We build benchtop laboratory analysers that move reagent, rinse water and waste through flexible lines. We need a small panel-mounted peristaltic pump with a DC motor, because today's cleaning between samples takes too long.

1. Pump at least 130 mL/min of water with a free outlet, in either direction.
2. Work against 2 bar, and hold the liquid when stopped without a separate valve.
3. Handle water, 70% ethanol and dilute bleach, in a room at 5 to 35 °C. Only parts that the operator can replace may touch the liquid.
4. The operator replaces those parts from the front, without tools. Opening the pump takes less than 20 N at its edge. A set lasts at least 500 running hours.
5. The operator can see whether the pump is turning while it is closed.
6. Both line connections face up and take standard 1/4-28 UNF flat-bottom nuts.
7. The instrument supplies 24 V DC on two wires, up to 3.5 A, and reverses the pump by swapping them. No electronics in the pump.
8. The panel has a round 40 mm hole, with an M3 screw from behind on each side of it, 49 mm apart on the hole's horizontal centreline.
9. Room in front of the panel, line nuts aside, is 65 mm wide, 75 mm high and 35 mm deep. Behind it there is 115 mm.
10. Mass no more than 550 g.
11. If the pump leaks inside, the liquid must stay out of the motor and show itself in front of the panel.
12. We expect 5,000 a year. This is a middle-priced product: cost matters, but so does steady flow.

**Design reasoning**

**Flow, tube and rollers**

I start with the tube, since it sets everything else. A brushed 24 V gearmotor reverses when its wires are swapped and needs no driver, which a stepper would. A 36 mm planetary unit gives 420 rpm and 0.88 N m at 3 A. At that speed, 130 mL/min asks for 0.31 mL a turn.

The room in front suits a track about 32 mm across. A tube 4.5 mm outside lies in it on a radius of 13.8 mm, so one turn covers 87 mm. A 1.6 mm bore would give at most 2.0 mm² x 87 mm = 0.17 mL, far too little. A 2.79 mm bore has 6.1 mm², or 0.53 mL before losses. Each roller takes away an estimated 7.3 mm of tube where it pinches. Four rollers leave 6.1 x (87 - 29) = 0.35 mL a turn, about 148 mL/min. Six would leave about 0.26 mL, or 110 mL/min, and miss the target.

Three rollers would pump more, but the track wraps about 210 degrees. At 120 degrees apart, only one roller would sometimes be sealing. At 90 degrees apart, two always are, so the pump needs no valve. I take four.

The torque is ample. Pumping at 2 bar takes 0.35 mL x 0.2 MPa / 2π, about 11 N mm. Kneading the tube takes perhaps 100 to 250 N mm.

**Holding a gap of 1.4 mm**

The tube's two walls add up to 1.71 mm. To seal without crushing them, the rollers should close them to about 0.8. The rollers are 9.2 mm across on a 20.2 mm circle, so they reach 14.7 mm from the shaft. The track is 32.3 mm across at the rim and, with 0.6 degrees of draft, 16.08 mm in radius at the tube's depth of 7 mm. The gap is 1.38 mm, or 0.81 of two walls. The rollers have the same draft as the track, so the gap is even along their length.

That gap can't wander by much more than a tenth, which decides the housing. Nylon that grows by half a percent in the wet would open it by 0.08 mm. A milled aluminium body would hold size but costs too much machine time at 5,000 a year, with its keyholes and fitting seats. I choose injection-moulded PPS with 40% glass: stiff, hardly affected by water, and resistant to the liquids. Its thick walls are cored from behind, with ribs left to back the track. The track's diameter is held to -0.06/+0.11 mm.

The track must also be centred on the shaft. Between housing and gearbox goes a 4 mm aluminium plate, laser-cut, then bored. Its 20 mm bore takes a round spigot on the housing, and its 22 mm seat takes the gearbox's pilot. Both are bored in one set-up. Six crush ribs on the spigot measure 20.06 mm across, so there is no play.

The tube pushes the rotor sideways, and the rollers' middle stands 15 mm in front of the gearbox. I don't want the gap to depend on the play of a bought gearbox alone. So the rotor carries a 9.96 mm boss that runs in a sealed 10 x 15 x 4 bearing in the cover. The cover is centred in the track by a ring with 0.03 mm of radial play. Adding the boss's 0.02 mm, the cover takes load after 0.05 mm.

The rotor is one acetal moulding: two cheeks 25 mm across, 14 mm apart at the rim, on a square hub whose flats face the rollers. The alternative is a hub with a screwed-on cheek, which adds a part and a joint to align. Here the 3 mm steel pins snap from the side into slots with a 2.7 mm throat and a 2.9 mm seat, and the tube presses them inwards. The shaft drives through a flat 5.3 mm wide and 16 mm long in the rotor. With the middle 2.2 mm relieved and pressure rising toward the edge, 880 N mm gives about 25 MPa there, well below acetal's yield of about 65 MPa. In running, pumping and kneading ask for some 260 N mm at most, or 7.5 MPa.

Each acetal roller runs on two shielded 3 x 7 x 3 bearings. Plain bores would be cheaper, but each roller turns about three times as fast as the rotor, in a chamber that I don't want to oil. A 0.3 mm shim at each end keeps it off the cheeks.

**Opening it with fingers**

The wetted set is a 96 mm length of thermoplastic vulcanisate tubing, pushed onto two moulded polypropylene fittings. The barbs are 3.6 mm, 1.3 times the bore. Each fitting has a 1/4-28 port 8.5 mm deep, and drops into an open slot in the housing's top wall. Flats on its neck resist the nut's torque. Its foot outside the wall resists the tube's pull, and a collar inside resists its push.

Screws on the cover would need a tool. A lid that snaps straight on would have to be prised off evenly, with a bearing and a close ring to free. A bayonet avoids both: three pegs enter keyholes and turn 12.5 degrees, and ramped lips draw the cover onto the rim. The pegs stand at 0, 180 and 270 degrees. A pad on the ring lands on the rim if the cover is put on the wrong way round.

A spring arm inside the cover snaps behind a nub on the housing. An arm 1.9 mm thick at its root could take 520 N mm with high friction, or 25 N at the cover's side, 21 mm from the axis. At 1.5 mm it is 0.62 times as stiff. I estimate 250 N mm to release it, or 7.5 N at a corner 33.5 mm from the axis. With high friction it might be 350 N mm, or 10.5 N there and 17 N at the side. Two tongues on the cover stand 0.1 mm in front of the fittings' collars and keep them seated.

The cover is clear polycarbonate, moulded with slides for the pegs' necks. The bearing seat is bored afterwards to 14.96 mm. The light press strains it by 0.27%, about 6 MPa, which I keep low because ethanol can crack stressed polycarbonate.

**A split tube**

The housing's floor is closed but for four screw holes, with an 8 x 15 x 3 lip seal round the shaft. Bare screw heads would be face joints, not seals, and ethanol that passed them could reach the motor's brushes and catch fire. So each head is set in epoxy; silicone's vapour would harm the brushes. The rooms under the keyholes have to open backwards for moulding. Pads on the locked cover shut the keyholes, but they too are only face joints, and do nothing with the cover off. So a rubber plug, 0.3 mm wider than its room, closes each room from behind, and the motor plate keeps it in. The spill leaves through a 7 x 2 mm opening at the cover's bottom edge, in front of the panel. The full flow of 2.5 mL/s through 14 mm² needs about 4 mm of head.

**Putting it together**

The plate goes on the gearbox with four countersunk screws. Brass M3 inserts are melted into the housing's two lugs, and the three plugs and the seal are pressed in. The housing then goes over the shaft and takes four screws, with epoxy under their heads. Each roller gets its rear bearing, pin, front bearing and shims, then snaps into the rotor. I estimate 160 N for that, so the press must push on the pin's ends. The rotor goes onto the shaft with one locked centre screw. The tube set and the cover, with its bearing, come last.

**Against the list**

1. Flow: to be tested, both ways. The sum gives 148 mL/min, with an estimated pinch loss.
2. Pressure and holding: missed until the lines have relief valves, and then to be tested. Two rollers always seal. With no clamp, I expect the tube to lift off a barb at about 3.5 bar, so the instrument must never pump against a shut line. I accept that for a simple replaceable set, but only with a relief valve on each line, led to waste. That valve has still to be found. It must open above 2 bar, pass the full flow well below the lowest lift-off pressure that tests show, rinse clean quickly and be replaceable by the operator too.
3. Liquids and temperature: only tube and fittings are wetted, and both suit the liquids. The pump's range is 0 to 40 °C. Met; after a leak, ethanol on the cover and bleach on the acetal are to be tested.
4. Tool-free change: missed until it is safe. It needs no tools, but feeding the tube in means turning the rotor by hand, with up to 20 N at its cheek's edge. If the motor starts then, a roller can trap a finger, so opening the cover must also open a switch in the motor's supply, sealed because it sparks where ethanol may have spilt. Opening force is to be tested: by estimate 7.5 to 10.5 N at an upper corner, and up to 350 / 21 = 17 N at the side level with the shaft, under the 20 N allowed. So is the latch's hold against shaking. Tube life is to be tested too: 420 rpm means about 100,000 squeezes an hour, or 50 million in 500 hours.
5. Visible rotation: met through the clear cover.
6. Ports: thread and direction met; the neck's hold against a tight nut is to be tested.
7. Supply: met in running, at 3 A rated of the 3.5 A allowed. Starting isn't shown: at standstill a brushed motor draws several times its rated current. The instrument must limit starting and stall current to 3.5 A, and the buyer has still to say whether it can.
8. Panel: met. The motor's largest diameter is 38 mm, and the inserts are 49 mm apart.
9. Room: met as drawn. In front 56.5 x 67.6 x 29.8 mm over lugs and fittings; behind, 100 mm to the tabs' ends. The cover's switch has still to find a place in front, and its leads a way through the panel's 40 mm hole, where the 38 mm motor leaves 2 mm across.
10. Mass: met at 469 g, of which the gearmotor is 392 g.
11. Leaks: to be tested, with the cover on and off. The lip seal, the epoxy under the screw heads and the keyholes' plugs must keep ethanol from the motor's brushes, where it could catch fire.
12. Volume: the processes suit 5,000 a year. Cost: not costed; moulds and bought parts have to be priced before release. Steady flow: not shown. Each roller that leaves the track takes back about 6.1 x 7.3 = 45 mm³, or 0.045 mL, 28 times a second. The pulsation has to be measured, and the buyer has still to say how much the analyser allows.

One limit remains: the fixed gap suits walls of 0.8 to 0.9 mm only. A thick-walled tube would be crushed.

**Still to be drawn**

The model below lacks two things, and each holds up the pump's release:
- the sealed switch that the cover works
- the lines' relief valves

design.py (build123d, millimetres) builds the pieces and their assembly, and ends with product, the parts list, where each made piece names the folder of its shop programs. Its other words: bodies: what moves as one, the first standing still; joins: how the copies of a body hold; joints: a tree, each at 0 in the pose drawn; after: joints that move first; holds_by: the pair that keeps a setting, or hand, or load; stops: copies that meet at the end of a range; couples: gears, screws, belts and cables; followers: pushed along until they touch; order: each copy with the way it comes from, and how far; show: about six seconds of the product at work; stands: false if it is held, hung or bolted down; mounted: what a wall, door or bench holds; comes_out: pulls right out; tube: a soft hose that may be pinched shut; part_of: the larger machine; limbs: a latch, tab or flap that bends as part of its piece; yearly: how many are made in a year; spec: the ratings, loads, sizes and flows of such a product; turn: leaves its place by turning; tolerances: datums, sizes and fits that matter, by piece.

FILE: design.py
"""Four-roller peristaltic pump with a 24 V gearmotor, a bayonet cover and a tube cartridge.

Head pieces are drawn with z along the shaft toward the cover, y toward the ports, and z = 0 on the housing's rim.
"""
from math import acos, cos, degrees, radians, sin, tan

from build123d import *


# Housing
HEAD_W, HEAD_H, HEAD_R, RIM_R = 43, 52.5, 3, 0.5
HEAD_MID = (HEAD_H - HEAD_W) / 2
BODY_DEPTH, FLANGE_T = 19, 3
BACK = BODY_DEPTH + FLANGE_T
FLANGE_W, FLANGE_H, FLANGE_R = 49, 58.5, 4
DRAFT, FINE_DRAFT = 2, 0.6
TRACK_D, CHAMBER_DEPTH, RECESS_D, RECESS_DEPTH = 32.3, 16, 26.5, 0.4
STEP_DEPTH, STEP_END = 13.9, 3  # a step at the track's foot keeps the tube under the rollers
THROAT_W, BAY_W, BAY_TOP = 31, 34.5, 28.6
RIB_W, RIB_TIP = 3.2, 17
SCREW_SQUARE, WELL_D, CLEAR_D = 31, 7.2, 3.4
LUG_PITCH, LUG_W, LUG_NOSE, LUG_SLOPE = 49, 7.5, 10.5, 25
INSERT_D, INSERT_L, INSERT_HOLE = 4, 5.7, 7.5  # the hole for an M3 heat-set insert
CORE_R, CORE_W, CORE_RIB, CORE_TOP, CORE_L = 18.6, 3, 1.4, 26.3, 7  # coring from behind
REGISTER_D, REGISTER_L, CRUSH = 20, 1.8, 0.03  # a round spigot with six crush ribs centres the track on the motor plate, without play
SEAL_D, SEAL_W, SEAL_DEPTH = 15, 3, 19.6  # a lip seal in the floor keeps a split tube's spill out of the drive
PORT_PITCH, TUBE_DEPTH = 20.6, 7
SEAT_Y, SEAT_D, GATE_W, SLOT_W, LEAD_IN = 30.1, 9.9, 9.7, 5.4, 0.5
NUB_Y, NUB_L, NUB_W, NUB_H = 22.3, 4.5, 2.6, 1.8

# Bayonet
PEG_CIRCLE, PEG_ANGLES, UNLOCK, PEG_STOP = 38.2, (0, 180, 270), 12.5, 2.3
KEY_D, KEY_W, PEG_D, PEG_NECK, PEG_L = 3.2, 2, 3, 1.7, 3.4
LIP_T, LIP_RAMP, NECK_DROP = 1.5, 2.5, 1.55  # the ramp under the lips draws the cover onto the rim
PLUG_L, PLUG_SQUEEZE = 6, 0.15  # rubber plugs close the keyholes' rooms from behind

# Cover
COVER_W, COVER_H = HEAD_W - RIM_R, HEAD_H - RIM_R
COVER_T, COVER_WALL, COVER_BEVEL, COVER_RIB = 7.8, 1.8, 1.5, 1.2
CEILING = COVER_T - COVER_WALL
RIB_ANGLES = (0, 45, 90, 180, 225, 270, 315)
PAD_W, PAD_CORE = KEY_D + 0.5, 1.5  # the pegs' pads shut the keyholes, in front of the rubber plugs
LABEL_W, LABEL_H, LABEL_Y = 21, 9, 20
SPIGOT_L, SPIGOT_T, SPIGOT_PLAY = 1.8, 1, 0.03  # the guard ring runs on into the track and centres the cover
WEEP_X, WEEP_W, WEEP_H = -6.5, 7, 2  # a spill at the pump's full flow runs out here, in front of the panel
SUPPORT_BORE, SUPPORT_D, SUPPORT_W = 10, 15, 4  # sealed ball bearing 6700
SUPPORT_SEAT, SUPPORT_Z = SUPPORT_D - 0.04, 2.3  # a light press: 6 MPa in the PC
KEEPER_XS, KEEPER_T, KEEPER_FROM, KEEPER_TO = (-7.6, 9.4), 1.6, 24.6, 26.8  # two tongues swing in over the fittings' collars

# Latch: a spring arm under the cover's ceiling. The nub bends it by 0.75 (1.2% strain), and it lets go at about 250 N mm
ARM_ROOT, ARM_ANGLE, ARM_L, ARM_T, ARM_END_T = (-8.2, 26.5), 215, 12.6, 1.5, 1.2
ARM_LOW, ARM_HIGH, ARM_SLIT = 0.2, 4.8, (18, 28)
TOOTH_AT, TOOTH_H, TOOTH_CATCH, TOOTH_RAMP = 11.3, 1.95, 40, 20

# Rotor
CHEEK_D, CHEEK_T, CHEEK_GAP, CHEEK_DRAFT = 25, 2, 14, 1.5
HUB_W, HUB_R, LAND_W = 10.4, 3, 1.4  # a square hub, its corners between the rollers
BOSS_D, BOSS_TOP = SUPPORT_BORE - 0.04, 5.3
ROLLERS, PIN_CIRCLE, PIN_SEAT, PIN_THROAT, FIRST_ROLLER = 4, 20.2, 2.9, 2.7, 45
PIN_D, PIN_L = 3, CHEEK_GAP + 2 * CHEEK_T  # class h8, not m6: it slides through the bearings by hand, and its seats in the cheeks grip it
HEAD_SEAT = BOSS_TOP - 2.4
ROLLER_D, ROLLER_L, ROLLER_EDGE = 9.2, 12.8, 0.2  # the gap to the track is 1.38: 0.8 of the tube's two walls
BEARING_D, BEARING_W, ROLLER_SEAT, ROLLER_BORE = 7, 3, 6.92, 5.6  # shielded ball bearing 683, pressed in by its outer ring
SHIM_BORE, SHIM_D, SHIM_T = 3.05, 4.5, 0.3  # bears on the inner ring and keeps the roller off the cheek

# Cartridge. This is the head for thin-wall tubing: it takes walls of 0.8 to 0.9, not of 1.6
TUBE_D, TUBE_BORE, TUBE_BEND = 4.5, 2.79, 12  # stock pump tubing, which gives 0.35 mL a turn
LOOP_R = (TRACK_D - TUBE_D) / 2 - TUBE_DEPTH * tan(radians(FINE_DRAFT))
FITTING_D, FITTING_L = 9.5, 13
PORT_D, PORT_LEAD, PORT_DEPTH = 6.35, 0.907, 8.5
NECK_D, NECK_L, COLLAR_W, COLLAR_T, COLLAR_R = 7.2, 1.75, 8.5, 2.5, 1.5
STEM_D, STEM_L, BARB_D, BARB_L, WAY_D = 3.1, 2.5, 3.6, 3, 1.6  # the crest is 1.3 x the tube's bore
TUBE_END = SEAT_Y - NECK_L - COLLAR_T

# Motor plate, flush with the flange's back
PLATE_W, PLATE_T, PLATE_R, SINK_D = 38, 4, 3, 6.8
PILOT_FIT, PILOT_DEPTH = 22, 2.1  # seat for the gearbox's pilot
PLATE_FACE = BACK - PLATE_T

# Gearmotor
GEARBOX_D, GEARBOX_L, RING_L = 36, 30, 3.5
CAN_D, CAN_L, SLEEVE_D, SLEEVE_FROM, SLEEVE_L = 35.8, 58, 38, 3.5, 30
TAB_PITCH, TAB_W, TAB_L = 31, 3.8, 8.5
PILOT_D, PILOT_H, MOTOR_PCD, MOTOR_TAP = 21.98, 2, 28, 7
SHAFT_D, SHAFT_FLAT, FLAT_L, SHAFT_TAP, SHAFT_IN = 8, 7, 16.2, 9, 10  # the rated torque puts 25 MPa on the edge of the rotor's flat
M3 = 3

LOW = (Align.CENTER, Align.CENTER, Align.MIN)
HIGH = (Align.CENTER, Align.CENTER, Align.MAX)
OUTWARD = (Align.MIN, Align.CENTER)
UPWARD = (Align.CENTER, Align.MIN)


def level(z):
    return Plane.XY.offset(z)


def polar(r, angle):
    return r * cos(radians(angle)), r * sin(radians(angle))


def spread(depth, angle):
    """How much a drafted size grows across, over that depth."""
    return 2 * depth * tan(radians(angle))


def around(angles, r=0):
    return Locations(*[Rot(Z=angle) * Pos(r, 0) for angle in angles])


def keyhole_way():
    """The arc that the first peg follows."""
    return Edge.make_circle(PEG_CIRCLE / 2, start_angle=-PEG_STOP, end_angle=UNLOCK)


def make_rear_coring():
    # What is open to the housing's back: the motor plate's recess, the rooms under the keyholes, the pockets in the thick walls, the insert holes
    with BuildPart() as key_room:
        with BuildSketch(level(-BACK)):
            SlotArc(keyhole_way(), KEY_D + spread(BACK - LIP_T, 0.5))
        extrude(amount=BACK, taper=0.5)
        split(bisect_by=level(-LIP_T).rotated((LIP_RAMP, 0, 0)), keep=Keep.BOTTOM)
    span = key_room.part.bounding_box()
    with BuildPart() as coring:
        with BuildSketch(level(-BACK)):
            RectangleRounded(PLATE_W + 0.6, PLATE_W + 0.6, PLATE_R)
        extrude(amount=PLATE_T, taper=FINE_DRAFT)
        with Locations(level(-PLATE_FACE)):
            Cylinder(REGISTER_D / 2 - 0.12, REGISTER_L, align=HIGH, mode=Mode.SUBTRACT)
        chamfer(coring.edges().filter_by(GeomType.CIRCLE).filter_by_position(Axis.Z, 1 - BACK, -PLATE_FACE - 1), 0.3)
        with Locations(level(-PLATE_FACE)), PolarLocations(REGISTER_D / 2 + CRUSH - 0.5, 6, 15):
            Cylinder(0.5, REGISTER_L - 0.4, align=HIGH, mode=Mode.SUBTRACT)
        with BuildSketch(level(-BACK)), Locations((0, CORE_TOP)):
            RectangleRounded(HEAD_W - 1, CORE_L + 0.4, 0.8)
        extrude(amount=FLANGE_T, taper=FINE_DRAFT)
        with BuildSketch(level(-BODY_DEPTH)), Locations((0, CORE_TOP)), GridLocations(BAY_W + 5, 0, 2, 1):
            SlotOverall(CORE_L, 2, rotation=90)
        extrude(amount=CHAMBER_DEPTH - 1, taper=FINE_DRAFT)
        with around(PEG_ANGLES):
            add(key_room.part)
        # The pockets leave a rib on each side of these rooms, which backs the track
        with BuildSketch(level(-BACK)), around(PEG_ANGLES, CORE_R):
            with Locations((0, span.max.Y + CORE_RIB + CORE_W / 2)):
                Circle(CORE_W / 2)
            with Locations((0, span.min.Y - CORE_RIB - CORE_W)):
                SlotOverall(2 * CORE_W, CORE_W, rotation=90)
        extrude(amount=BACK - 2, taper=FINE_DRAFT)
        with BuildSketch(level(-BACK)), GridLocations(LUG_PITCH, 0, 2, 1):
            Circle(INSERT_D / 2)
        extrude(amount=INSERT_HOLE, taper=FINE_DRAFT)
    return coring.part


def make_port_seats(height=3):
    """Each fitting's round seat, the open way to it, and the slot for its neck."""
    ledge = Plane((0, SEAT_Y, -TUBE_DEPTH), x_dir=(-1, 0, 0), z_dir=(0, 1, 0))
    gate = [(GATE_W / 2, -LEAD_IN), (GATE_W / 2, 0), (GATE_W / 2 + 1.2, height)]
    with BuildPart() as way:
        with BuildSketch(level(-TUBE_DEPTH)), Locations((0, SEAT_Y)):
            Polygon(*[(-x, y) for x, y in reversed(gate)], *gate, align=None)
        extrude(amount=TUBE_DEPTH)
        # The ledge's mouth is a wedge that finds the neck
        with BuildSketch(Plane.YZ), Locations((SEAT_Y, 0)):
            Polygon((-LEAD_IN, 0), (-LEAD_IN, -TUBE_DEPTH), (0, -TUBE_DEPTH), (0, -3 * LEAD_IN), align=None)
        extrude(amount=GATE_W, both=True, mode=Mode.SUBTRACT)
    with BuildPart() as seats:
        with BuildSketch(ledge), GridLocations(PORT_PITCH, 0, 2, 1):
            Circle(SEAT_D / 2)
        extrude(amount=height, taper=-30)
        with GridLocations(PORT_PITCH, 0, 2, 1):
            add(way.part)
        with BuildSketch() as slot:
            Circle(NECK_D / 2 + 0.1)
            Rectangle(SLOT_W, 2 * NECK_D, mode=Mode.INTERSECT)
            Rectangle(SLOT_W, TUBE_DEPTH, align=UPWARD)
        with BuildSketch(ledge), GridLocations(PORT_PITCH, 0, 2, 1):
            add(slot.sketch)
        extrude(amount=-NECK_L - 0.2)
    return seats.part


def make_lug():
    with BuildPart() as lug:
        with BuildSketch(level(-BACK)), Locations((LUG_PITCH / 2 - 4, 0)):
            SlotCenterToCenter(8, LUG_W)
        extrude(amount=BACK, taper=DRAFT)
        split(bisect_by=Plane((LUG_PITCH / 2, 0, -LUG_NOSE)).rotated((0, LUG_SLOPE, 0)), keep=Keep.BOTTOM)
        fillet(lug.faces().filter_by(GeomType.PLANE).sort_by(Axis.Z)[-1].edges(), 2.4)
    return lug.part


def make_housing():
    grown, lug = spread(BODY_DEPTH, DRAFT), make_lug()
    with BuildPart() as housing:
        with BuildSketch(level(-BACK)), Locations((0, HEAD_MID)):
            RectangleRounded(FLANGE_W, FLANGE_H, FLANGE_R)
        extrude(amount=FLANGE_T, taper=DRAFT)
        fillet(housing.edges().group_by(Axis.Z)[-1], 1.2)
        with BuildSketch(level(-BODY_DEPTH)), Locations((0, HEAD_MID)):
            RectangleRounded(HEAD_W + grown, HEAD_H + grown, HEAD_R + grown / 2)
        extrude(amount=BODY_DEPTH, taper=DRAFT)
        fillet(housing.faces().filter_by(Plane.XY).sort_by(Axis.Z)[1].inner_wires()[0].edges(), 0.7)
        fillet(housing.edges().group_by(Axis.Z)[-1], RIM_R)

        # Two mounting lugs, blended into wall and flange
        body = housing.part
        with PolarLocations(0, 2):
            add(lug)
        fillet([e for e in new_edges(body, lug, Rot(Z=180) * lug, combined=housing.part) if e.bounding_box().max.Z > 0.1 - BACK], 0.5)

        # Pump chamber: track, throat, two bays with a rib between them, and the four screw wells
        with BuildSketch(mode=Mode.PRIVATE) as chamber:
            Circle(TRACK_D / 2)
            Rectangle(THROAT_W, SCREW_SQUARE / 2, align=UPWARD)
            with Locations((0, BAY_TOP)):
                Rectangle(BAY_W, BAY_TOP - SCREW_SQUARE / 2, align=(Align.CENTER, Align.MAX))
                SlotOverall(2 * (BAY_TOP - RIB_TIP), RIB_W, rotation=90, mode=Mode.SUBTRACT)
            fillet(chamber.vertices().group_by(Axis.Y)[-1], 1.5)
            with GridLocations(SCREW_SQUARE, SCREW_SQUARE, 2, 2):
                Circle(WELL_D / 2)
            fillet([v for v in chamber.vertices() if abs(v.X) > THROAT_W / 2 - 0.1 and 0 < v.Y < SCREW_SQUARE / 2 + WELL_D], 0.8)
        extrude(chamber.sketch.mirror(Plane.XY), amount=CHAMBER_DEPTH, taper=FINE_DRAFT, mode=Mode.SUBTRACT)
        fillet([e for floor in housing.faces().filter_by(Plane.XY).group_by(Axis.Z)[-2] for e in floor.edges()], 0.4)
        fillet([e for mouth in housing.faces().sort_by(Axis.Z)[-1].inner_wires() for e in mouth.edges()], 0.3)
        with BuildSketch(level(-CHAMBER_DEPTH)):
            Circle(TRACK_D / 2 + 0.5)
            split(bisect_by=Plane.XZ.offset(-STEP_END))
        extrude(amount=CHAMBER_DEPTH - STEP_DEPTH, taper=DRAFT)

        # In the floor: the recess for the rotor's rear cheek, the seal's seat and the screw holes
        with BuildSketch(level(-CHAMBER_DEPTH - RECESS_DEPTH)):
            Circle(RECESS_D / 2)
        extrude(amount=CHAMBER_DEPTH + RECESS_DEPTH - STEP_DEPTH, taper=-DRAFT, mode=Mode.SUBTRACT)
        with Locations(level(-CHAMBER_DEPTH - RECESS_DEPTH)):
            CounterSinkHole(SEAL_D / 2, SEAL_D / 2 + 0.2, counter_sink_angle=60)
        with Locations(level(-CHAMBER_DEPTH)), GridLocations(SCREW_SQUARE, SCREW_SQUARE, 2, 2):
            Cylinder(CLEAR_D / 2, BACK, align=HIGH, mode=Mode.SUBTRACT)
        add(make_port_seats(), mode=Mode.SUBTRACT)
        add(make_rear_coring(), mode=Mode.SUBTRACT)

        # Keyholes: the pegs go in at the wide end and stop at the narrow one
        with BuildSketch(), around(PEG_ANGLES):
            SlotArc(keyhole_way(), KEY_W)
            with Locations(polar(PEG_CIRCLE / 2, UNLOCK)):
                Circle(KEY_D / 2)
        extrude(amount=-LIP_T - 0.2, mode=Mode.SUBTRACT)

        # The nub that the cover's latch catches behind
        with BuildSketch(level(-RIM_R)) as nub:
            with Locations((-HEAD_W / 2, NUB_Y)):
                Rectangle(NUB_W, NUB_L, align=OUTWARD)
            fillet(nub.vertices().group_by(Axis.X)[0], 1.4)
            fillet(nub.vertices().group_by(Axis.X)[-1], 0.4)
        extrude(amount=NUB_H + RIM_R, taper=DRAFT)
        fillet(housing.edges().group_by(Axis.Z)[-1], 0.2)
    return housing.part


def make_plug():
    """Closes the room under a keyhole. The motor plate keeps it in."""
    with BuildPart() as plug:
        with BuildSketch(level(-PLATE_FACE)):
            SlotArc(keyhole_way(), KEY_D + spread(PLATE_FACE - LIP_T, 0.5) + 2 * PLUG_SQUEEZE)
        extrude(amount=PLUG_L, taper=0.5)
    return plug.part


def make_peg():
    # A bayonet peg: two flats make the neck that passes between the keyhole's lips
    with BuildPart() as peg:
        Cylinder(PEG_D / 2, PEG_L, align=HIGH)
        chamfer(peg.edges().group_by(Axis.Z)[0], 0.4)
        with GridLocations(PEG_NECK + PEG_D, 0, 2, 1):
            Box(PEG_D, PEG_D, NECK_DROP, align=HIGH, mode=Mode.SUBTRACT)
    return peg.part


def make_guard():
    """The ring that keeps the tube in its track and centres the cover there, open at the weep.

    Its pad bears on the housing's rib, and lands on the rim if the cover is put on the wrong way round.
    """
    height = SPIGOT_L + CEILING
    out, lean = TRACK_D / 2 - SPIGOT_PLAY - spread(SPIGOT_L, FINE_DRAFT) / 2, spread(height, FINE_DRAFT) / 2
    with BuildPart() as guard:
        with BuildSketch(Plane.XZ) as half:
            Polygon((out - SPIGOT_T, -SPIGOT_L), (out, -SPIGOT_L), (out + lean, CEILING), (out - SPIGOT_T - lean, CEILING), align=None)
            chamfer(half.vertices().group_by(Axis.Y)[0].sort_by(Axis.X)[-1], 0.3)
        revolve(axis=Axis.Z)
        with BuildSketch(level(-SPIGOT_L)):
            SlotArc(Edge.make_circle(out + RIB_TIP - TRACK_D / 2 - 0.8, start_angle=89 - UNLOCK, end_angle=91), 1.6)
        extrude(amount=height, taper=-FINE_DRAFT)
        with BuildSketch(level(-SPIGOT_L)), Locations((WEEP_X, -TRACK_D / 2)):
            Rectangle(WEEP_W, TRACK_D)
        extrude(amount=height, taper=FINE_DRAFT, mode=Mode.SUBTRACT)
    return guard.part


def make_arm_slit():
    """What frees the latch's arm from the ceiling; it is drawn out through the side wall."""
    with BuildPart() as slit:
        with BuildSketch(Plane.YZ.offset(KEEPER_XS[0] - KEEPER_T / 2)), Locations((ARM_SLIT[0], ARM_HIGH)):
            Rectangle(ARM_SLIT[1] - ARM_SLIT[0], CEILING - ARM_HIGH + 0.05, align=(Align.MIN, Align.MIN))
        extrude(amount=-COVER_W / 2, taper=-FINE_DRAFT)
    return slit.part


ARM = Pos(*ARM_ROOT) * Rot(Z=ARM_ANGLE)


def make_cover_room():
    """The cover's hollow side."""
    nub = Vector(NUB_W / 2 - HEAD_W / 2, NUB_Y)
    with BuildPart() as ribs:
        with BuildSketch(level(CEILING / 2)), around(RIB_ANGLES, TRACK_D / 2 - SPIGOT_T / 2):
            Rectangle(HEAD_W / 2, COVER_RIB, align=OUTWARD)
        extrude(amount=CEILING / 2, taper=-1)
        # The bearing's boss
        with BuildSketch(level(SUPPORT_Z)):
            Circle(SUPPORT_SEAT / 2 + 1.6)
        extrude(amount=CEILING - SUPPORT_Z, taper=-1)
        # Pads under the pegs, and the ribs that carry the tongues
        with BuildSketch(), around(PEG_ANGLES):
            SlotArc(keyhole_way(), PAD_W)
        extrude(amount=CEILING, taper=-FINE_DRAFT)
        with BuildSketch(), Locations(*[(x, KEEPER_FROM) for x in KEEPER_XS]):
            RectangleRounded(KEEPER_T, 8, 0.4, align=UPWARD)
        extrude(amount=CEILING, taper=-FINE_DRAFT)
    with BuildPart() as room:
        with BuildSketch(), Locations((0, HEAD_MID)):
            RectangleRounded(COVER_W - 2 * COVER_WALL, COVER_H - 2 * COVER_WALL, 1.2)
        extrude(amount=CEILING, taper=DRAFT)
        fillet(room.edges().group_by(Axis.Z)[-1], 0.6)
        add(ribs.part, mode=Mode.SUBTRACT)
        # Each pad is cored over its keyhole's wide end
        with BuildSketch(), around(PEG_ANGLES), Locations(polar(PEG_CIRCLE / 2, UNLOCK)):
            Circle(PAD_CORE / 2)
        extrude(amount=3 * PAD_CORE, taper=FINE_DRAFT)
        # The bearing's seat, with its lead-in and a shoulder for the outer ring
        seat, shoulder = SUPPORT_SEAT / 2, SUPPORT_Z + SUPPORT_W
        with BuildSketch(Plane.XZ):
            Polygon((0, SUPPORT_Z), (seat + 0.2, SUPPORT_Z), (seat, SUPPORT_Z + 0.3), (seat, shoulder), (seat - 0.7, shoulder),
                    (seat - 0.8, shoulder + 0.2), (0, shoulder + 0.2), align=None)
        revolve(axis=Axis.Z)
        # The notch that the nub swings through, room round the latch's tooth, and the weep
        with BuildSketch():
            with BuildLine(mode=Mode.PRIVATE):
                way = CenterArc((0, 0), nub.length, degrees(acos(nub.X / nub.length)), -5)
            SlotArc(way, NUB_L + 0.7)
        extrude(amount=NUB_H + 0.1)
        with BuildSketch(), Locations(ARM * Pos(TOOTH_AT, -0.4)):
            Circle(2.4)
        extrude(amount=CEILING - 0.6, taper=DRAFT)
        with Locations((WEEP_X, HEAD_MID - COVER_H / 2)):
            Box(WEEP_W, 3 * COVER_WALL, WEEP_H, align=LOW)
    return room.part


def make_cover():
    peg, room, guard, slit = make_peg(), make_cover_room(), make_guard(), make_arm_slit()
    catch, ramp = (ARM_L - TOOTH_AT) * tan(radians(TOOTH_CATCH)), (TOOTH_H - 0.7) / tan(radians(TOOTH_RAMP))
    with BuildPart() as cover:
        with BuildSketch(), Locations((0, HEAD_MID)):
            RectangleRounded(COVER_W, COVER_H, HEAD_R)
        extrude(amount=COVER_T, taper=DRAFT)
        chamfer(cover.edges().group_by(Axis.Z)[-1], COVER_BEVEL)
        # The frame round the label
        with BuildSketch(level(COVER_T)), Locations((0, LABEL_Y)):
            RectangleRounded(LABEL_W + 0.7, LABEL_H + 0.7, 1)
            RectangleRounded(LABEL_W - 0.7, LABEL_H - 0.7, 0.3, mode=Mode.SUBTRACT)
        extrude(amount=-0.2, mode=Mode.SUBTRACT)
        add(room, mode=Mode.SUBTRACT)
        with around(PEG_ANGLES, PEG_CIRCLE / 2):
            add(peg)
        add(guard)
        # Tongues that hold the fittings in their seats
        with BuildSketch(), Locations(*[(x, KEEPER_FROM) for x in KEEPER_XS]):
            RectangleRounded(KEEPER_T, KEEPER_TO - KEEPER_FROM, 0.4, align=UPWARD)
        extrude(amount=COLLAR_W / 2 + 0.1 - TUBE_DEPTH, taper=FINE_DRAFT)
        # Latch: its tooth has a gentle ramp to lock, and a steep catch
        with BuildSketch(Plane(ARM).offset(ARM_LOW)) as arm:
            Polygon((-0.8, -ARM_T / 2), (TOOTH_AT - ramp, -0.7), (TOOTH_AT, -TOOTH_H), (ARM_L, catch - TOOTH_H), (ARM_L, ARM_END_T / 2), (-0.8, ARM_T / 2), align=None)
            fillet(arm.vertices().sort_by(Axis.X)[2:], 0.2)
        extrude(amount=ARM_HIGH - ARM_LOW + 0.5, taper=-FINE_DRAFT)
        add(slit, mode=Mode.SUBTRACT)
    return cover.part


def make_shaft_bore():
    # The rotor's D-bore is drafted, but for the flat and two lands that centre the shaft
    # The flat faces a roller, so that its edges bear on the hub's thick corners
    length, fit = CHEEK_GAP + CHEEK_T, SHAFT_D / 2 + 0.01
    with BuildPart() as bore:
        Cone(fit + 0.03 + spread(length, FINE_DRAFT) / 2, fit + 0.03, length, align=HIGH)
        with BuildSketch():
            with around([FIRST_ROLLER + 135, FIRST_ROLLER - 135]):
                Rectangle(SHAFT_D, LAND_W, align=OUTWARD)
            Circle(fit, mode=Mode.SUBTRACT)
            with around([FIRST_ROLLER], SHAFT_FLAT - SHAFT_D + fit):
                Rectangle(2, SHAFT_D, align=OUTWARD)
        extrude(amount=-length, mode=Mode.SUBTRACT)
        # The middle of the flat carries no torque, and is drafted clear
        with BuildSketch(level(-length)), around([FIRST_ROLLER], SHAFT_FLAT - SHAFT_D + fit):
            Rectangle(0.5, 2.2)
        extrude(amount=length, taper=FINE_DRAFT)
    return bore.part


def make_spool():
    """The rotor before its slots and bores: hub, two cheeks, and the boss that the cover's bearing steadies."""
    rim, boss, rear, lean = CHEEK_D / 2, BOSS_D / 2, -CHEEK_GAP - CHEEK_T, spread(CHEEK_D / 4, CHEEK_DRAFT)
    with BuildPart() as spool:
        with BuildSketch(Plane.XZ) as half:
            Polygon((0, rear), (rim, rear), (rim, -CHEEK_GAP), (0, lean - CHEEK_GAP), align=None)
            Polygon((0, -lean), (rim, 0), (rim, CHEEK_T), (boss, CHEEK_T), (boss, BOSS_TOP), (0, BOSS_TOP), align=None)
            chamfer(half.vertices().group_by(Axis.Y)[-1].sort_by(Axis.X)[-1], 0.5)
            fillet(half.vertices().group_by(Axis.X)[-1].sort_by(Axis.Y)[-1], 0.4)
        revolve(axis=Axis.Z)
        with BuildSketch():
            RectangleRounded(HUB_W, HUB_W, HUB_R, rotation=FIRST_ROLLER)
        extrude(amount=-CHEEK_GAP)
        fillet(spool.edges(Select.NEW).filter_by(Axis.Z, reverse=True), 0.4)
    return spool.part


def make_rotor():
    with BuildPart() as rotor:
        add(make_spool())
        # Slots that the roller pins snap into
        with BuildSketch(level(CHEEK_T - PIN_L)), PolarLocations(PIN_CIRCLE / 2, ROLLERS, FIRST_ROLLER):
            Circle(PIN_SEAT / 2)
            Polygon((0, -PIN_THROAT / 2), (1.2, -PIN_THROAT / 2), (3, -PIN_D / 2), (3, PIN_D / 2), (1.2, PIN_THROAT / 2), (0, PIN_THROAT / 2), align=None)
        extrude(amount=PIN_L, mode=Mode.SUBTRACT)
        add(make_shaft_bore(), mode=Mode.SUBTRACT)
        with Locations(level(BOSS_TOP)):
            CounterBoreHole(CLEAR_D / 2, 3, BOSS_TOP - HEAD_SEAT, BOSS_TOP)
    return rotor.part


def make_roller():
    """Its draft runs parallel to the track's, so the tube is closed evenly; the gate's mark faces the motor."""
    end, lean, seat, bore = ROLLER_L / 2, spread(ROLLER_L / 2, FINE_DRAFT) / 2, ROLLER_SEAT / 2, ROLLER_BORE / 2
    with BuildPart() as roller:
        with BuildSketch(Plane.XZ) as half:
            Polygon((seat, -end), (ROLLER_D / 2 - lean, -end), (ROLLER_D / 2 + lean, end), (seat, end), (seat, end - BEARING_W),
                    (bore + 2 * lean, end - BEARING_W), (bore, BEARING_W - end), (seat, BEARING_W - end), align=None)
            chamfer([v for v in half.vertices() if abs(v.Y) > end - 0.1], ROLLER_EDGE)
        revolve(axis=Axis.Z)
    return roller.part


def make_fitting():
    """z = 0 on the shoulder that stands in the housing's seat."""
    root = -NECK_L - COLLAR_T
    crest, tip = root - STEM_L, root - STEM_L - BARB_L
    with BuildPart() as fitting:
        Cylinder(FITTING_D / 2, FITTING_L, align=LOW)
        fillet(fitting.edges().group_by(Axis.Z)[-1], 0.5)
        chamfer(fitting.edges().group_by(Axis.Z)[0], LEAD_IN)
        with BuildSketch():
            Circle(NECK_D / 2)
            Rectangle(SLOT_W - 0.2, NECK_D, mode=Mode.INTERSECT)
        extrude(amount=-NECK_L)
        with BuildSketch(level(root)):
            RectangleRounded(COLLAR_W, COLLAR_W, COLLAR_R)
        extrude(amount=COLLAR_T)
        chamfer(fitting.faces().filter_by(Plane.XY).sort_by(Axis.Z)[1].outer_wire().edges(), LEAD_IN)
        with BuildSketch(Plane.XZ):
            Polygon((0, root), (0, tip), (TUBE_BORE / 2 - 0.1, tip), (BARB_D / 2, crest), (STEM_D / 2, crest), (STEM_D / 2, root - 0.3),
                    (BARB_D / 2, root), align=None)
        revolve(axis=Axis.Z)
        with Locations(level(FITTING_L)):
            CounterBoreHole(WAY_D / 2, PORT_D / 2, PORT_DEPTH)
        chamfer(fitting.edges().group_by(Axis.Z)[-1].sort_by(SortBy.RADIUS)[0], 0.5)
    return fitting.part


SWING = degrees(acos((PORT_PITCH / 2 + TUBE_BEND) / (LOOP_R + TUBE_BEND)))
LEG_FOOT = (LOOP_R + TUBE_BEND) * sin(radians(SWING))
TUBE_L = 2 * (TUBE_END - LEG_FOOT + TUBE_BEND * radians(SWING) + LOOP_R * radians(90 + SWING))


def make_tube():
    # The tube as it lies in the track. It is drawn round where the rollers pinch it shut, and unstretched over the barbs
    with BuildPart() as tube:
        with BuildLine() as path:
            leg = Line((PORT_PITCH / 2, TUBE_END), (PORT_PITCH / 2, LEG_FOOT))
            bend = JernArc(leg @ 1, leg % 1, TUBE_BEND, SWING)
            loop = JernArc(bend @ 1, bend % 1, LOOP_R, -180 - 2 * SWING)
            bend = JernArc(loop @ 1, loop % 1, TUBE_BEND, SWING)
            Line(bend @ 1, (-PORT_PITCH / 2, TUBE_END))
        with BuildSketch(Plane(leg @ 0, z_dir=leg % 0)):
            Circle(TUBE_D / 2)
            Circle(TUBE_BORE / 2, mode=Mode.SUBTRACT)
        sweep(path=path.line)
    return tube.part


def make_motor_plate():
    """z = 0 on the face toward the housing."""
    with BuildPart() as plate:
        with BuildSketch():
            RectangleRounded(PLATE_W, PLATE_W, PLATE_R)
        extrude(amount=-PLATE_T)
        with Locations(Plane.YX.offset(PLATE_T)):
            CounterBoreHole(REGISTER_D / 2, PILOT_FIT / 2, PILOT_DEPTH)
        with PolarLocations(MOTOR_PCD / 2, 4):
            CounterSinkHole(CLEAR_D / 2, SINK_D / 2, counter_sink_angle=90)
        with GridLocations(SCREW_SQUARE, SCREW_SQUARE, 2, 2):
            Hole(M3 / 2)
    return plate.part


# Bought parts. The gearmotor's have z = 0 on its mounting face.

def make_gearbox():
    with BuildPart() as gearbox:
        Cylinder(GEARBOX_D / 2, GEARBOX_L, align=HIGH)
        with PolarLocations(MOTOR_PCD / 2, 4):
            Hole(M3 / 2, MOTOR_TAP)
        Cylinder(PILOT_D / 2, PILOT_H, align=LOW)
        Hole(SHAFT_D / 2 + 0.03, SHAFT_IN + 0.1)
    return gearbox.part


def make_gearbox_flange():
    with BuildPart() as flange:
        with Locations(level(-GEARBOX_L)):
            Cylinder(GEARBOX_D / 2, RING_L, align=HIGH)
        chamfer(flange.edges().group_by(Axis.Z)[0], 0.3)
    return flange.part


def make_motor():
    front = -GEARBOX_L - RING_L
    with BuildPart() as motor:
        with Locations(level(front)):
            Cylinder(CAN_D / 2, CAN_L, align=HIGH)
        fillet(motor.edges().group_by(Axis.Z)[-1], 1.5)
        # Flux ring with its open seam
        with BuildSketch(level(front - SLEEVE_FROM)):
            Circle(SLEEVE_D / 2)
            with around([225], CAN_D / 2):
                Rectangle(2, 2, align=OUTWARD, mode=Mode.SUBTRACT)
        extrude(amount=-SLEEVE_L)
        # Seams of the can
        with BuildSketch(level(front - CAN_L)), around([90, 270], CAN_D / 2):
            Rectangle(0.4, 0.3)
        extrude(amount=CAN_L - SLEEVE_FROM - SLEEVE_L, mode=Mode.SUBTRACT)
        with Locations(level(front - CAN_L)):
            Cylinder(6.5, 3.5, align=HIGH)  # rear bearing's boss
    return motor.part


def make_terminal():
    # The host instrument solders its leads to the two tabs, and switches, reverses and fuses the supply
    with BuildPart() as terminal:
        with BuildSketch(Plane.YZ) as blade:
            Rectangle(TAB_W, TAB_L, align=(Align.CENTER, Align.MAX))
            fillet(blade.vertices().group_by(Axis.Y)[0], 1)
            with Locations((0, 2 - TAB_L)):
                Circle(0.8, mode=Mode.SUBTRACT)
        extrude(amount=0.25, both=True)
    return terminal.part


def make_output_shaft():
    with BuildPart() as shaft:
        with Locations(level(BACK)):
            Cylinder(SHAFT_D / 2, BACK + SHAFT_IN, align=HIGH)
            chamfer(shaft.edges().group_by(Axis.Z)[-1], 0.3)
            Hole(M3 / 2, SHAFT_TAP)
            with around([FIRST_ROLLER], SHAFT_FLAT - SHAFT_D / 2):
                Box(SHAFT_D, SHAFT_D, FLAT_L, align=(Align.MIN, Align.CENTER, Align.MAX), mode=Mode.SUBTRACT)
    return shaft.part


def make_seal():
    """Its lip points to the pump chamber, and runs on the round part of the shaft."""
    rim, lip = SEAL_D / 2 + 0.05, SHAFT_D / 2 - 0.15
    with BuildPart() as seal:
        with BuildSketch(Plane.XZ):
            Polygon((lip + 0.7, 0), (rim, 0), (rim, SEAL_W), (rim - 1, SEAL_W), (rim - 1, 1), (lip + 1.5, 1), (lip + 1.1, SEAL_W - 0.3),
                    (lip + 0.4, SEAL_W - 0.3), (lip, SEAL_W - 0.9), align=None)
        revolve(axis=Axis.Z)
    return seal.part


def make_ring(bore, outside, width):
    with BuildPart() as ring:
        Cylinder(outside / 2, width, align=LOW)
        Hole(bore / 2)
    return ring.part


def make_roller_bearing():
    # The inner ring, with the row of balls drawn as a bead on it, and the outer ring with its race
    with BuildPart() as inner:
        add(make_ring(PIN_D, SHIM_D, BEARING_W))
        with Locations(level(BEARING_W / 2)):
            Torus(SHIM_D / 2 + 0.2, 0.6)
    with BuildPart() as outer:
        add(make_ring(SHIM_D + 0.2, BEARING_D, BEARING_W))
        with Locations(level(BEARING_W / 2)):
            Torus(SHIM_D / 2 + 0.2, 0.63, mode=Mode.SUBTRACT)
    return inner.part, outer.part


def make_pin():
    with BuildPart() as pin:
        Cylinder(PIN_D / 2, PIN_L, align=LOW)
        chamfer(pin.edges().filter_by(GeomType.CIRCLE), 0.3)
    return pin.part


def make_pan_screw(length):
    with BuildPart() as screw:
        Cylinder(2.8, 2.4, align=LOW)
        fillet(screw.edges().group_by(Axis.Z)[-1], 1.1)
        Cylinder(M3 / 2, length, align=HIGH)
        with Locations(level(2.4)), PolarLocations(0, 2, angular_range=180):
            Box(3, 0.6, 1.4, align=HIGH, mode=Mode.SUBTRACT)
    return screw.part


def make_countersunk_screw(length):
    with BuildPart() as screw:
        Cone(M3 / 2, 3.36, 1.86, align=HIGH)
        Cylinder(M3 / 2, length, align=HIGH)
        with BuildSketch():
            RegularPolygon(1, 6, major_radius=False)
        extrude(amount=-1.3, mode=Mode.SUBTRACT)
    return screw.part

AXIS_Z = FLANGE_H / 2 - HEAD_MID
HEAD = Location((0, 0, AXIS_Z), (90, 0, 0))
MOTOR = HEAD * Pos(Z=-BACK)
ROLLER_ANGLES = [FIRST_ROLLER + 360 / ROLLERS * k for k in range(ROLLERS)]
ROLLER_PLACES = [HEAD * Pos(*polar(PIN_CIRCLE / 2, angle), -CHEEK_GAP / 2) for angle in ROLLER_ANGLES]
BEARING_PLACES = [place * Pos(Z=z) for place in ROLLER_PLACES for z in (ROLLER_L / 2 - BEARING_W, -ROLLER_L / 2)]
SHIM_PLACES = [place * Pos(Z=z) for place in ROLLER_PLACES for z in (ROLLER_L / 2, -ROLLER_L / 2 - SHIM_T)]
PORT_PLACES = [Pos(x, TUBE_DEPTH, AXIS_Z + SEAT_Y) for x in (-PORT_PITCH / 2, PORT_PITCH / 2)]

if __name__ == "__main__":
    roller, pin, fitting, terminal, plug = make_roller(), make_pin(), make_fitting(), make_terminal(), make_plug()
    (inner, outer), shim = make_roller_bearing(), make_ring(SHIM_BORE, SHIM_D, SHIM_T)
    head_screw, motor_screw, insert = make_pan_screw(6), make_countersunk_screw(10), make_ring(M3, INSERT_D, INSERT_L)
    assembly = Compound(children=[
        HEAD * make_housing(),  # Housing-1
        *[HEAD * Pos(Z=-BACK) * place * insert for place in GridLocations(LUG_PITCH, 0, 2, 1)],  # Insert
        *[HEAD * Rot(Z=angle) * plug for angle in PEG_ANGLES],  # Keyhole plug
        HEAD * Pos(Z=-SEAL_DEPTH) * make_seal(),  # Shaft seal-1
        HEAD * Pos(Z=-PLATE_FACE) * make_motor_plate(),  # Motor plate-1
        *[HEAD * Pos(Z=-CHAMBER_DEPTH) * place * head_screw for place in GridLocations(SCREW_SQUARE, SCREW_SQUARE, 2, 2)],  # Head screw
        *[HEAD * Pos(Z=-PLATE_FACE) * place * motor_screw for place in PolarLocations(MOTOR_PCD / 2, 4)],  # Motor screw
        MOTOR * make_gearbox(),  # Gearbox-1
        MOTOR * make_gearbox_flange(),  # Gearbox flange-1
        MOTOR * make_motor(),  # Motor-1
        *[MOTOR * Pos(Z=-GEARBOX_L - RING_L - CAN_L) * place * terminal for place in PolarLocations(TAB_PITCH / 2, 2)],  # Motor terminal
        MOTOR * make_output_shaft(),  # Output shaft-1
        HEAD * make_rotor(),  # Rotor-1
        HEAD * Pos(Z=HEAD_SEAT) * make_pan_screw(10),  # Centre screw-1
        *[place * roller for place in ROLLER_PLACES],  # Roller
        *[place * Pos(Z=-PIN_L / 2) * pin for place in ROLLER_PLACES],  # Roller pin
        *[place * inner for place in BEARING_PLACES],  # Roller bearing inner ring
        *[place * outer for place in BEARING_PLACES],  # Roller bearing outer ring
        *[place * shim for place in SHIM_PLACES],  # Shim washer
        HEAD * Pos(Z=-TUBE_DEPTH) * make_tube(),  # Tube-1
        *[place * fitting for place in PORT_PLACES],  # Fitting
        HEAD * make_cover(),  # Cover-1
        HEAD * Pos(Z=SUPPORT_Z) * make_ring(SUPPORT_BORE, 12, SUPPORT_W),  # Cover bearing inner ring-1
        HEAD * Pos(Z=SUPPORT_Z) * make_ring(12.2, SUPPORT_D, SUPPORT_W),  # Cover bearing outer ring-1
    ])


def copies(name, count):
    return [f"{name}-{k}" for k in range(1, count + 1)]


def tapped(x, y, top, depth, d=M3, pitch=0.5):
    return {"male": False, "d": d, "pitch": pitch, "from": [x, y, top], "to": [x, y, top - depth]}


def band(x, y, z, under, over):
    """The limits of the diameter whose skin passes through that point."""
    return {"at": [x, y, z], "size": [under, over]}


def roller_set(k):
    """Roller k's rings, front and rear."""
    return [[f"Roller bearing {ring} ring-{n}" for ring in ("inner", "outer")] for n in (2 * k - 1, 2 * k)]


GEARMOTOR = "36 mm planetary gearmotor, brushed DC 24 V 3 A, 420 rpm, 0.88 N m, D-shaft 8 x 22 with its end tapped M3"
BEARING = "shielded stainless ball bearing S683ZZ, 3 x 7 x 3"
SUPPORT = "sealed stainless ball bearing 6700-2RS, 10 x 15 x 4"
PORT_THREAD = tapped(0, 0, FITTING_L, PORT_DEPTH, PORT_D, PORT_LEAD)
FRONT, REAR, CENTRE = [0, -1, 0], [0, 1, 0], [0, 0, AXIS_Z]
EACH_ROLLER = range(1, ROLLERS + 1)
COVER_OFF, CARTRIDGE_OUT = 45, 22
COVER_AWAY = {"bayonet": UNLOCK, "lift": COVER_OFF}
PORT_FLOORS = [(place * Pos(Z=FITTING_L - PORT_DEPTH - 1)).position for place in PORT_PLACES]

COVER = {"grip": "Cover-1", "hold": "Housing-1", "source": "worked"}
BAYONET = {**COVER, "joint": "bayonet", "by": [["detent", "Housing-1"]]}
LIFT = {**COVER, "joint": "lift", "at": [COVER_W / 2, -COVER_T / 2, AXIS_Z + 8], "by": [["Cover bearing inner ring-1", "Rotor-1"]]}
CORNER_X, CORNER_UP = (COVER_W - spread(COVER_T / 2, DRAFT)) / 2, 26  # the cover is turned by its upper corners, 33.5 from the axis
LEFT_CORNER, RIGHT_CORNER = ([x, -COVER_T / 2, AXIS_Z + CORNER_UP] for x in (-CORNER_X, CORNER_X))
GRIP = [PORT_PITCH / 2, TUBE_DEPTH, AXIS_Z + SEAT_Y + FITTING_L * 2 / 3]
CARTRIDGE = {"joint": "cartridge", "grip": "Fitting-2", "at": GRIP, "hold": "Housing-1", "source": "worked",
             "by": [["Tube-1", "Rotor-1"], "the tube's friction under the rollers"]}
ACTS = [
    {"act": "fitting nut", "mate": "1/4-28 fitting", "from": 0, "to": 2160, "grip": "Fitting-2", "at": GRIP, "hold": "Fitting-2",
     "by": ["thread friction", "ferrule on the port's floor"], "curve": [[0, 5], [1980, 12], [2070, 70], [2160, 150]], "source": "maker's catalogue"},
    {"act": "unlock the cover", **BAYONET, "from": 0, "to": UNLOCK, "at": RIGHT_CORNER, "curve": [[0, 1.2], [0.2, 1.2], [1.6, 7.5], [2.2, 1.4], [3, 0.3], [UNLOCK, 0.3]]},
    {"act": "lift the cover off", **LIFT, "from": 0, "to": COVER_OFF, "curve": [[0, 0.03], [2.5, 0.03], [3.5, 0], [COVER_OFF, 0]]},
    {"act": "pull the tube cartridge out", **CARTRIDGE, "from": 0, "to": CARTRIDGE_OUT, "curve": [[0, 4], [1.5, 8], [7, 10], [11, 4], [12, 0.1], [CARTRIDGE_OUT, 0.1]]},
    {"act": "push a tube cartridge in", **CARTRIDGE, "from": CARTRIDGE_OUT, "to": 0, "curve": [[CARTRIDGE_OUT, 0.1], [12, 0.1], [9, 12], [2, 8], [0.5, 6], [0, 12]]},
    # Done with the cover off
    {"act": "turn the rotor to seat the tube", "joint": "rotor", "from": 0, "to": 360, "grip": "Rotor-1", "at": [BOSS_D / 2, -BOSS_TOP + 1, AXIS_Z],
     "after": COVER_AWAY, "hold": "Housing-1", "by": ["rollers kneading the tube", "gearbox drag"], "curve": [[45 * k, 150 if k % 2 else 100] for k in range(9)], "source": "worked"},
    {"act": "put the cover on", **LIFT, "from": COVER_OFF, "to": 0, "curve": [[COVER_OFF, 0], [3.5, 0], [2.5, 0.03], [0, 0.03]]},
    {"act": "lock the cover", **BAYONET, "from": UNLOCK, "to": 0, "at": LEFT_CORNER, "curve": [[UNLOCK, 0.3], [6.2, 0.3], [2.7, 2.4], [1.5, -0.6], [0.2, 1], [0, 3]]},
]

product = {
    "name": "Miniature peristaltic pump with DC gearmotor",
    "yearly": 5000,
    "part_of": "laboratory analyser",
    "stands": False,
    "mounted": ["Housing-1"],
    "spec": {
        "volts": 24, "watts": 72, "rpm": 420, "bar": 2, "grams": 469, "range_c": [0, 40],
        "wetted": ["Tube-1", "Fitting-1", "Fitting-2"], "meets": ["water", "ethanol", "bleach"],
        "mates": [["Fitting-1", "1/4-28 port"], ["Fitting-2", "1/4-28 port"], ["Insert-1", "M3"], ["Insert-2", "M3"]],
        "flows": [{"of": "water", "bar": 2, "in": PORT_FLOORS[1], "out": PORT_FLOORS[0], "bore": WAY_D}],
        "loads": [{"joint": "rotor", "newton_metres": 0.88}, {"in": "Fitting-1", "bar": 2}],
        "acts": ACTS,
    },
    "pieces": {
        "Housing": {"folder": "housing", "material": "PPS-GF40", "finish": "black plastic"},
        "Keyhole plug": {"folder": "keyhole_plug", "material": "rubber FKM", "finish": "black rubber"},
        "Motor plate": {"folder": "motor_plate", "material": "aluminium 6061-T6", "finish": "aluminium",
                        "threads": [tapped(p.position.X, p.position.Y, 0, PLATE_T) for p in GridLocations(SCREW_SQUARE, SCREW_SQUARE, 2, 2)]},
        "Rotor": {"folder": "rotor", "material": "acetal (POM)", "finish": "black plastic"},
        "Roller": {"folder": "roller", "material": "acetal (POM)", "finish": "black plastic"},
        "Tube": {"bought": f"peristaltic pump tubing {TUBE_BORE} x {TUBE_D}, TPV 64 Shore A, cut to {TUBE_L:.0f}", "material": "TPE",
                 "finish": "#d9c69c plastic", "grams": 1, "tube": TUBE_D},
        "Fitting": {"folder": "fitting", "material": "PP medical", "finish": "clear", "threads": [PORT_THREAD]},
        "Cover": {"folder": "cover", "material": "PC", "finish": "clear"},
        "Gearbox": {"bought": GEARMOTOR, "material": "steel", "finish": "blackened steel", "grams": 150,
                    "threads": [tapped(*polar(MOTOR_PCD / 2, 90 * k), 0, MOTOR_TAP) for k in range(4)]},
        "Gearbox flange": {"bought": GEARMOTOR, "material": "steel", "finish": "chrome", "grams": 15},
        "Motor": {"bought": GEARMOTOR, "material": "steel", "finish": "zinc steel", "grams": 220},
        "Motor terminal": {"bought": GEARMOTOR, "material": "brass", "finish": "brass", "grams": 0.1},
        "Output shaft": {"bought": GEARMOTOR, "material": "steel", "finish": "steel", "grams": 7, "threads": [tapped(0, 0, BACK, SHAFT_TAP)]},
        "Shaft seal": {"bought": f"radial lip seal {SHAFT_D} x {SEAL_D} x {SEAL_W}, FKM", "material": "rubber FKM", "finish": "black rubber", "grams": 0.6},
        "Roller pin": {"bought": f"ISO2338 {PIN_D}x{PIN_L}", "finish": "stainless steel"},
        "Roller bearing inner ring": {"bought": BEARING, "material": "stainless steel 440C", "finish": "stainless steel", "grams": 0.2},
        "Roller bearing outer ring": {"bought": BEARING, "material": "stainless steel 440C", "finish": "stainless steel", "grams": 0.25},
        "Shim washer": {"bought": f"stainless bearing shim {SHIM_BORE} x {SHIM_D} x {SHIM_T}", "material": "stainless steel 316", "finish": "stainless steel", "grams": 0.02},
        "Cover bearing inner ring": {"bought": SUPPORT, "material": "stainless steel 440C", "finish": "stainless steel", "grams": 0.8},
        "Cover bearing outer ring": {"bought": SUPPORT, "material": "stainless steel 440C", "finish": "stainless steel", "grams": 1.1},
        "Insert": {"bought": "heat-set insert M3 x 5.7, knurled, for a 4.0 hole", "material": "brass", "finish": "brass", "grams": 0.3,
                   "threads": [tapped(0, 0, INSERT_L, INSERT_L)]},
        "Head screw": {"bought": "ISO7045 M3x6", "material": "stainless steel 316", "finish": "black stainless steel"},
        "Motor screw": {"bought": "ISO10642 M3x10"},
        "Centre screw": {"bought": "ISO7045 M3x10", "finish": "stainless steel"},
    },
    # The moulds are tuned to these limits: the press fits stay tight, and the gap between roller and track stays under 0.9 of the tube's two walls
    "tolerances": {
        "Housing": {"features": [band(0, -LOOP_R - TUBE_D / 2, -TUBE_DEPTH, -0.06, 0.11), band(SEAL_D / 2, 0, -PLATE_FACE, -0.06, 0.05)]},
        "Rotor": {"features": [band(*polar((PIN_CIRCLE - PIN_SEAT) / 2, angle), z, -0.035, 0.035)
                               for angle in ROLLER_ANGLES for z in (CHEEK_T / 2, -CHEEK_GAP - CHEEK_T / 2)]},
        "Roller": {"features": [band(ROLLER_SEAT / 2, 0, side * (ROLLER_L - BEARING_W) / 2, -0.05, 0.035) for side in (1, -1)]},
    },
    "bodies": {
        "frame": ["Housing-1"],
        "rotor": ["Rotor-1", "Output shaft-1", "Centre screw-1", *copies("Roller pin", ROLLERS), *copies("Roller bearing inner ring", 2 * ROLLERS),
                  *copies("Shim washer", 2 * ROLLERS)],
        **{f"roller {k}": [f"Roller-{k}", *[outer for _, outer in roller_set(k)]] for k in EACH_ROLLER},
        "cartridge": ["Tube-1", *copies("Fitting", 2)],
        "cover": ["Cover-1", "Cover bearing outer ring-1"],
        "support": ["Cover bearing inner ring-1"],
    },
    "joins": [
        *[[insert, "Housing-1", "press"] for insert in copies("Insert", 2)],
        *[[plug, "Housing-1", "press"] for plug in copies("Keyhole plug", len(PEG_ANGLES))],
        *[[pin, "Rotor-1", "snap"] for pin in copies("Roller pin", ROLLERS)],
        *[[outer, f"Roller-{k}", "press"] for k in EACH_ROLLER for _, outer in roller_set(k)],
        ["Shaft seal-1", "Housing-1", "press"],
        *[["Tube-1", fitting, "press"] for fitting in copies("Fitting", 2)],
        ["Cover bearing outer ring-1", "Cover-1", "press"],
        # Thread-locking adhesive: the pump shakes, and runs both ways
        ["Centre screw-1", "Output shaft-1", "glue"],
        *[[screw, "Gearbox-1", "glue"] for screw in copies("Motor screw", 4)],
        *[[screw, "Motor plate-1", "glue"] for screw in copies("Head screw", 4)],
    ],
    "joints": [
        {"name": "rotor", "type": "hinge", "on": "frame", "moves": "rotor", "at": CENTRE, "axis": REAR},
        *[{"name": f"roller {k}", "type": "hinge", "on": "rotor", "moves": f"roller {k}", "at": place.position, "axis": REAR}
          for k, place in enumerate(ROLLER_PLACES, 1)],
        {"name": "lift", "type": "slide", "on": "frame", "moves": "support", "at": CENTRE, "axis": FRONT, "range": [0, COVER_OFF],
         "comes_out": True, "after": {"bayonet": UNLOCK}},
        {"name": "bayonet", "type": "hinge", "on": "support", "moves": "cover", "at": CENTRE, "axis": FRONT, "range": [0, UNLOCK],
         "holds_by": ["detent", "Housing-1"]},
        {"name": "cartridge", "type": "slide", "on": "frame", "moves": "cartridge", "at": CENTRE, "axis": FRONT, "range": [0, CARTRIDGE_OUT],
         "comes_out": True, "after": COVER_AWAY, "holds_by": ["Fitting-1", "Cover-1"]},
    ],
    "limbs": [{"name": "detent", "of": "Cover-1", "at": (HEAD * ARM * Pos(Z=(ARM_LOW + ARM_HIGH) / 2)).position, "axis": FRONT, "range": [0, 4.5],
               "box": [[COVER_WALL + 0.3 - COVER_W / 2, ARM_SLIT[0], ARM_LOW - 0.1], [ARM_ROOT[0] - 0.3, ARM_SLIT[1], ARM_HIGH + 0.1]]}],
    "followers": [{"joint": "detent", "between": ["detent", "Housing-1"], "toward": -1}],
    "stops": [
        {"joint": "bayonet", "at": 0, "between": ["Cover-1", "Housing-1"]},
        {"joint": "bayonet", "at": UNLOCK, "between": ["Cover-1", "Housing-1"]},
        {"joint": "cartridge", "at": 0, "between": ["Fitting-1", "Housing-1"]},
    ],
    "couples": [{"follows": f"roller {k}", "drive": "rotor", "between": [f"Roller-{k}", "Tube-1"], "friction": True} for k in EACH_ROLLER],
    "order": [
        {"put": ["Gearbox-1", "Gearbox flange-1", "Motor-1", *copies("Motor terminal", 2), "Output shaft-1"]},
        {"put": ["Motor plate-1"], "from": FRONT, "travel": 30},
        {"put": copies("Motor screw", 4), "from": FRONT, "travel": 25},
        {"group": "housing", "steps": [{"put": ["Housing-1"]}, {"put": copies("Insert", 2), "from": REAR, "travel": 10},
                                       {"put": copies("Keyhole plug", len(PEG_ANGLES)), "from": REAR, "travel": 12},
                                       {"put": ["Shaft seal-1"], "from": FRONT, "travel": 25}]},
        {"put": ["@housing"], "from": FRONT, "travel": 30},
        # Epoxy under these heads seals the housing's floor
        {"put": copies("Head screw", 4), "from": FRONT, "travel": 30},
        # The rear inner ring is backed while the pin goes in, and a flat punch pushes both front rings at once: no force passes through the balls
        *[{"group": f"roller {k}", "steps": [
            {"put": [f"Roller-{k}"]},
            {"put": roller_set(k)[1], "from": REAR, "travel": 8},
            {"put": [f"Roller pin-{k}"], "from": FRONT, "travel": 20},
            {"put": roller_set(k)[0], "from": FRONT, "travel": 8},
            {"put": [f"Shim washer-{2 * k - 1}"], "from": FRONT, "travel": 5},
            {"put": [f"Shim washer-{2 * k}"], "from": REAR, "travel": 5}]} for k in EACH_ROLLER],
        {"group": "rotor", "steps": [
            {"put": ["Rotor-1"]},
            *[{"put": [f"@roller {k}"], "from": [cos(radians(a)), 0, sin(radians(a))], "travel": 15} for k, a in enumerate(ROLLER_ANGLES, 1)]]},
        {"put": ["@rotor"], "from": FRONT, "travel": 25},
        {"put": ["Centre screw-1"], "from": FRONT, "travel": 20},
        {"group": "cartridge", "steps": [{"put": ["Tube-1"]}, {"put": copies("Fitting", 2), "from": [0, 0, 1], "travel": 10}]},
        {"put": ["@cartridge"], "from": FRONT, "travel": CARTRIDGE_OUT},
        {"group": "cover", "steps": [{"put": ["Cover-1"]}, {"put": ["Cover bearing inner ring-1", "Cover bearing outer ring-1"], "from": REAR, "travel": 12}]},
        {"put": ["@cover"], "turn": {"at": CENTRE, "axis": FRONT, "angle": UNLOCK}, "from": FRONT, "travel": 15},
    ],
    "show": [
        {"move": {"rotor": 720}, "seconds": 3, "steady": True},
        {"move": {"bayonet": UNLOCK}, "seconds": 0.6},
        {"move": {"lift": COVER_OFF}, "seconds": 1.2},
        {"move": {"cartridge": CARTRIDGE_OUT}, "seconds": 1.2},
    ],
}
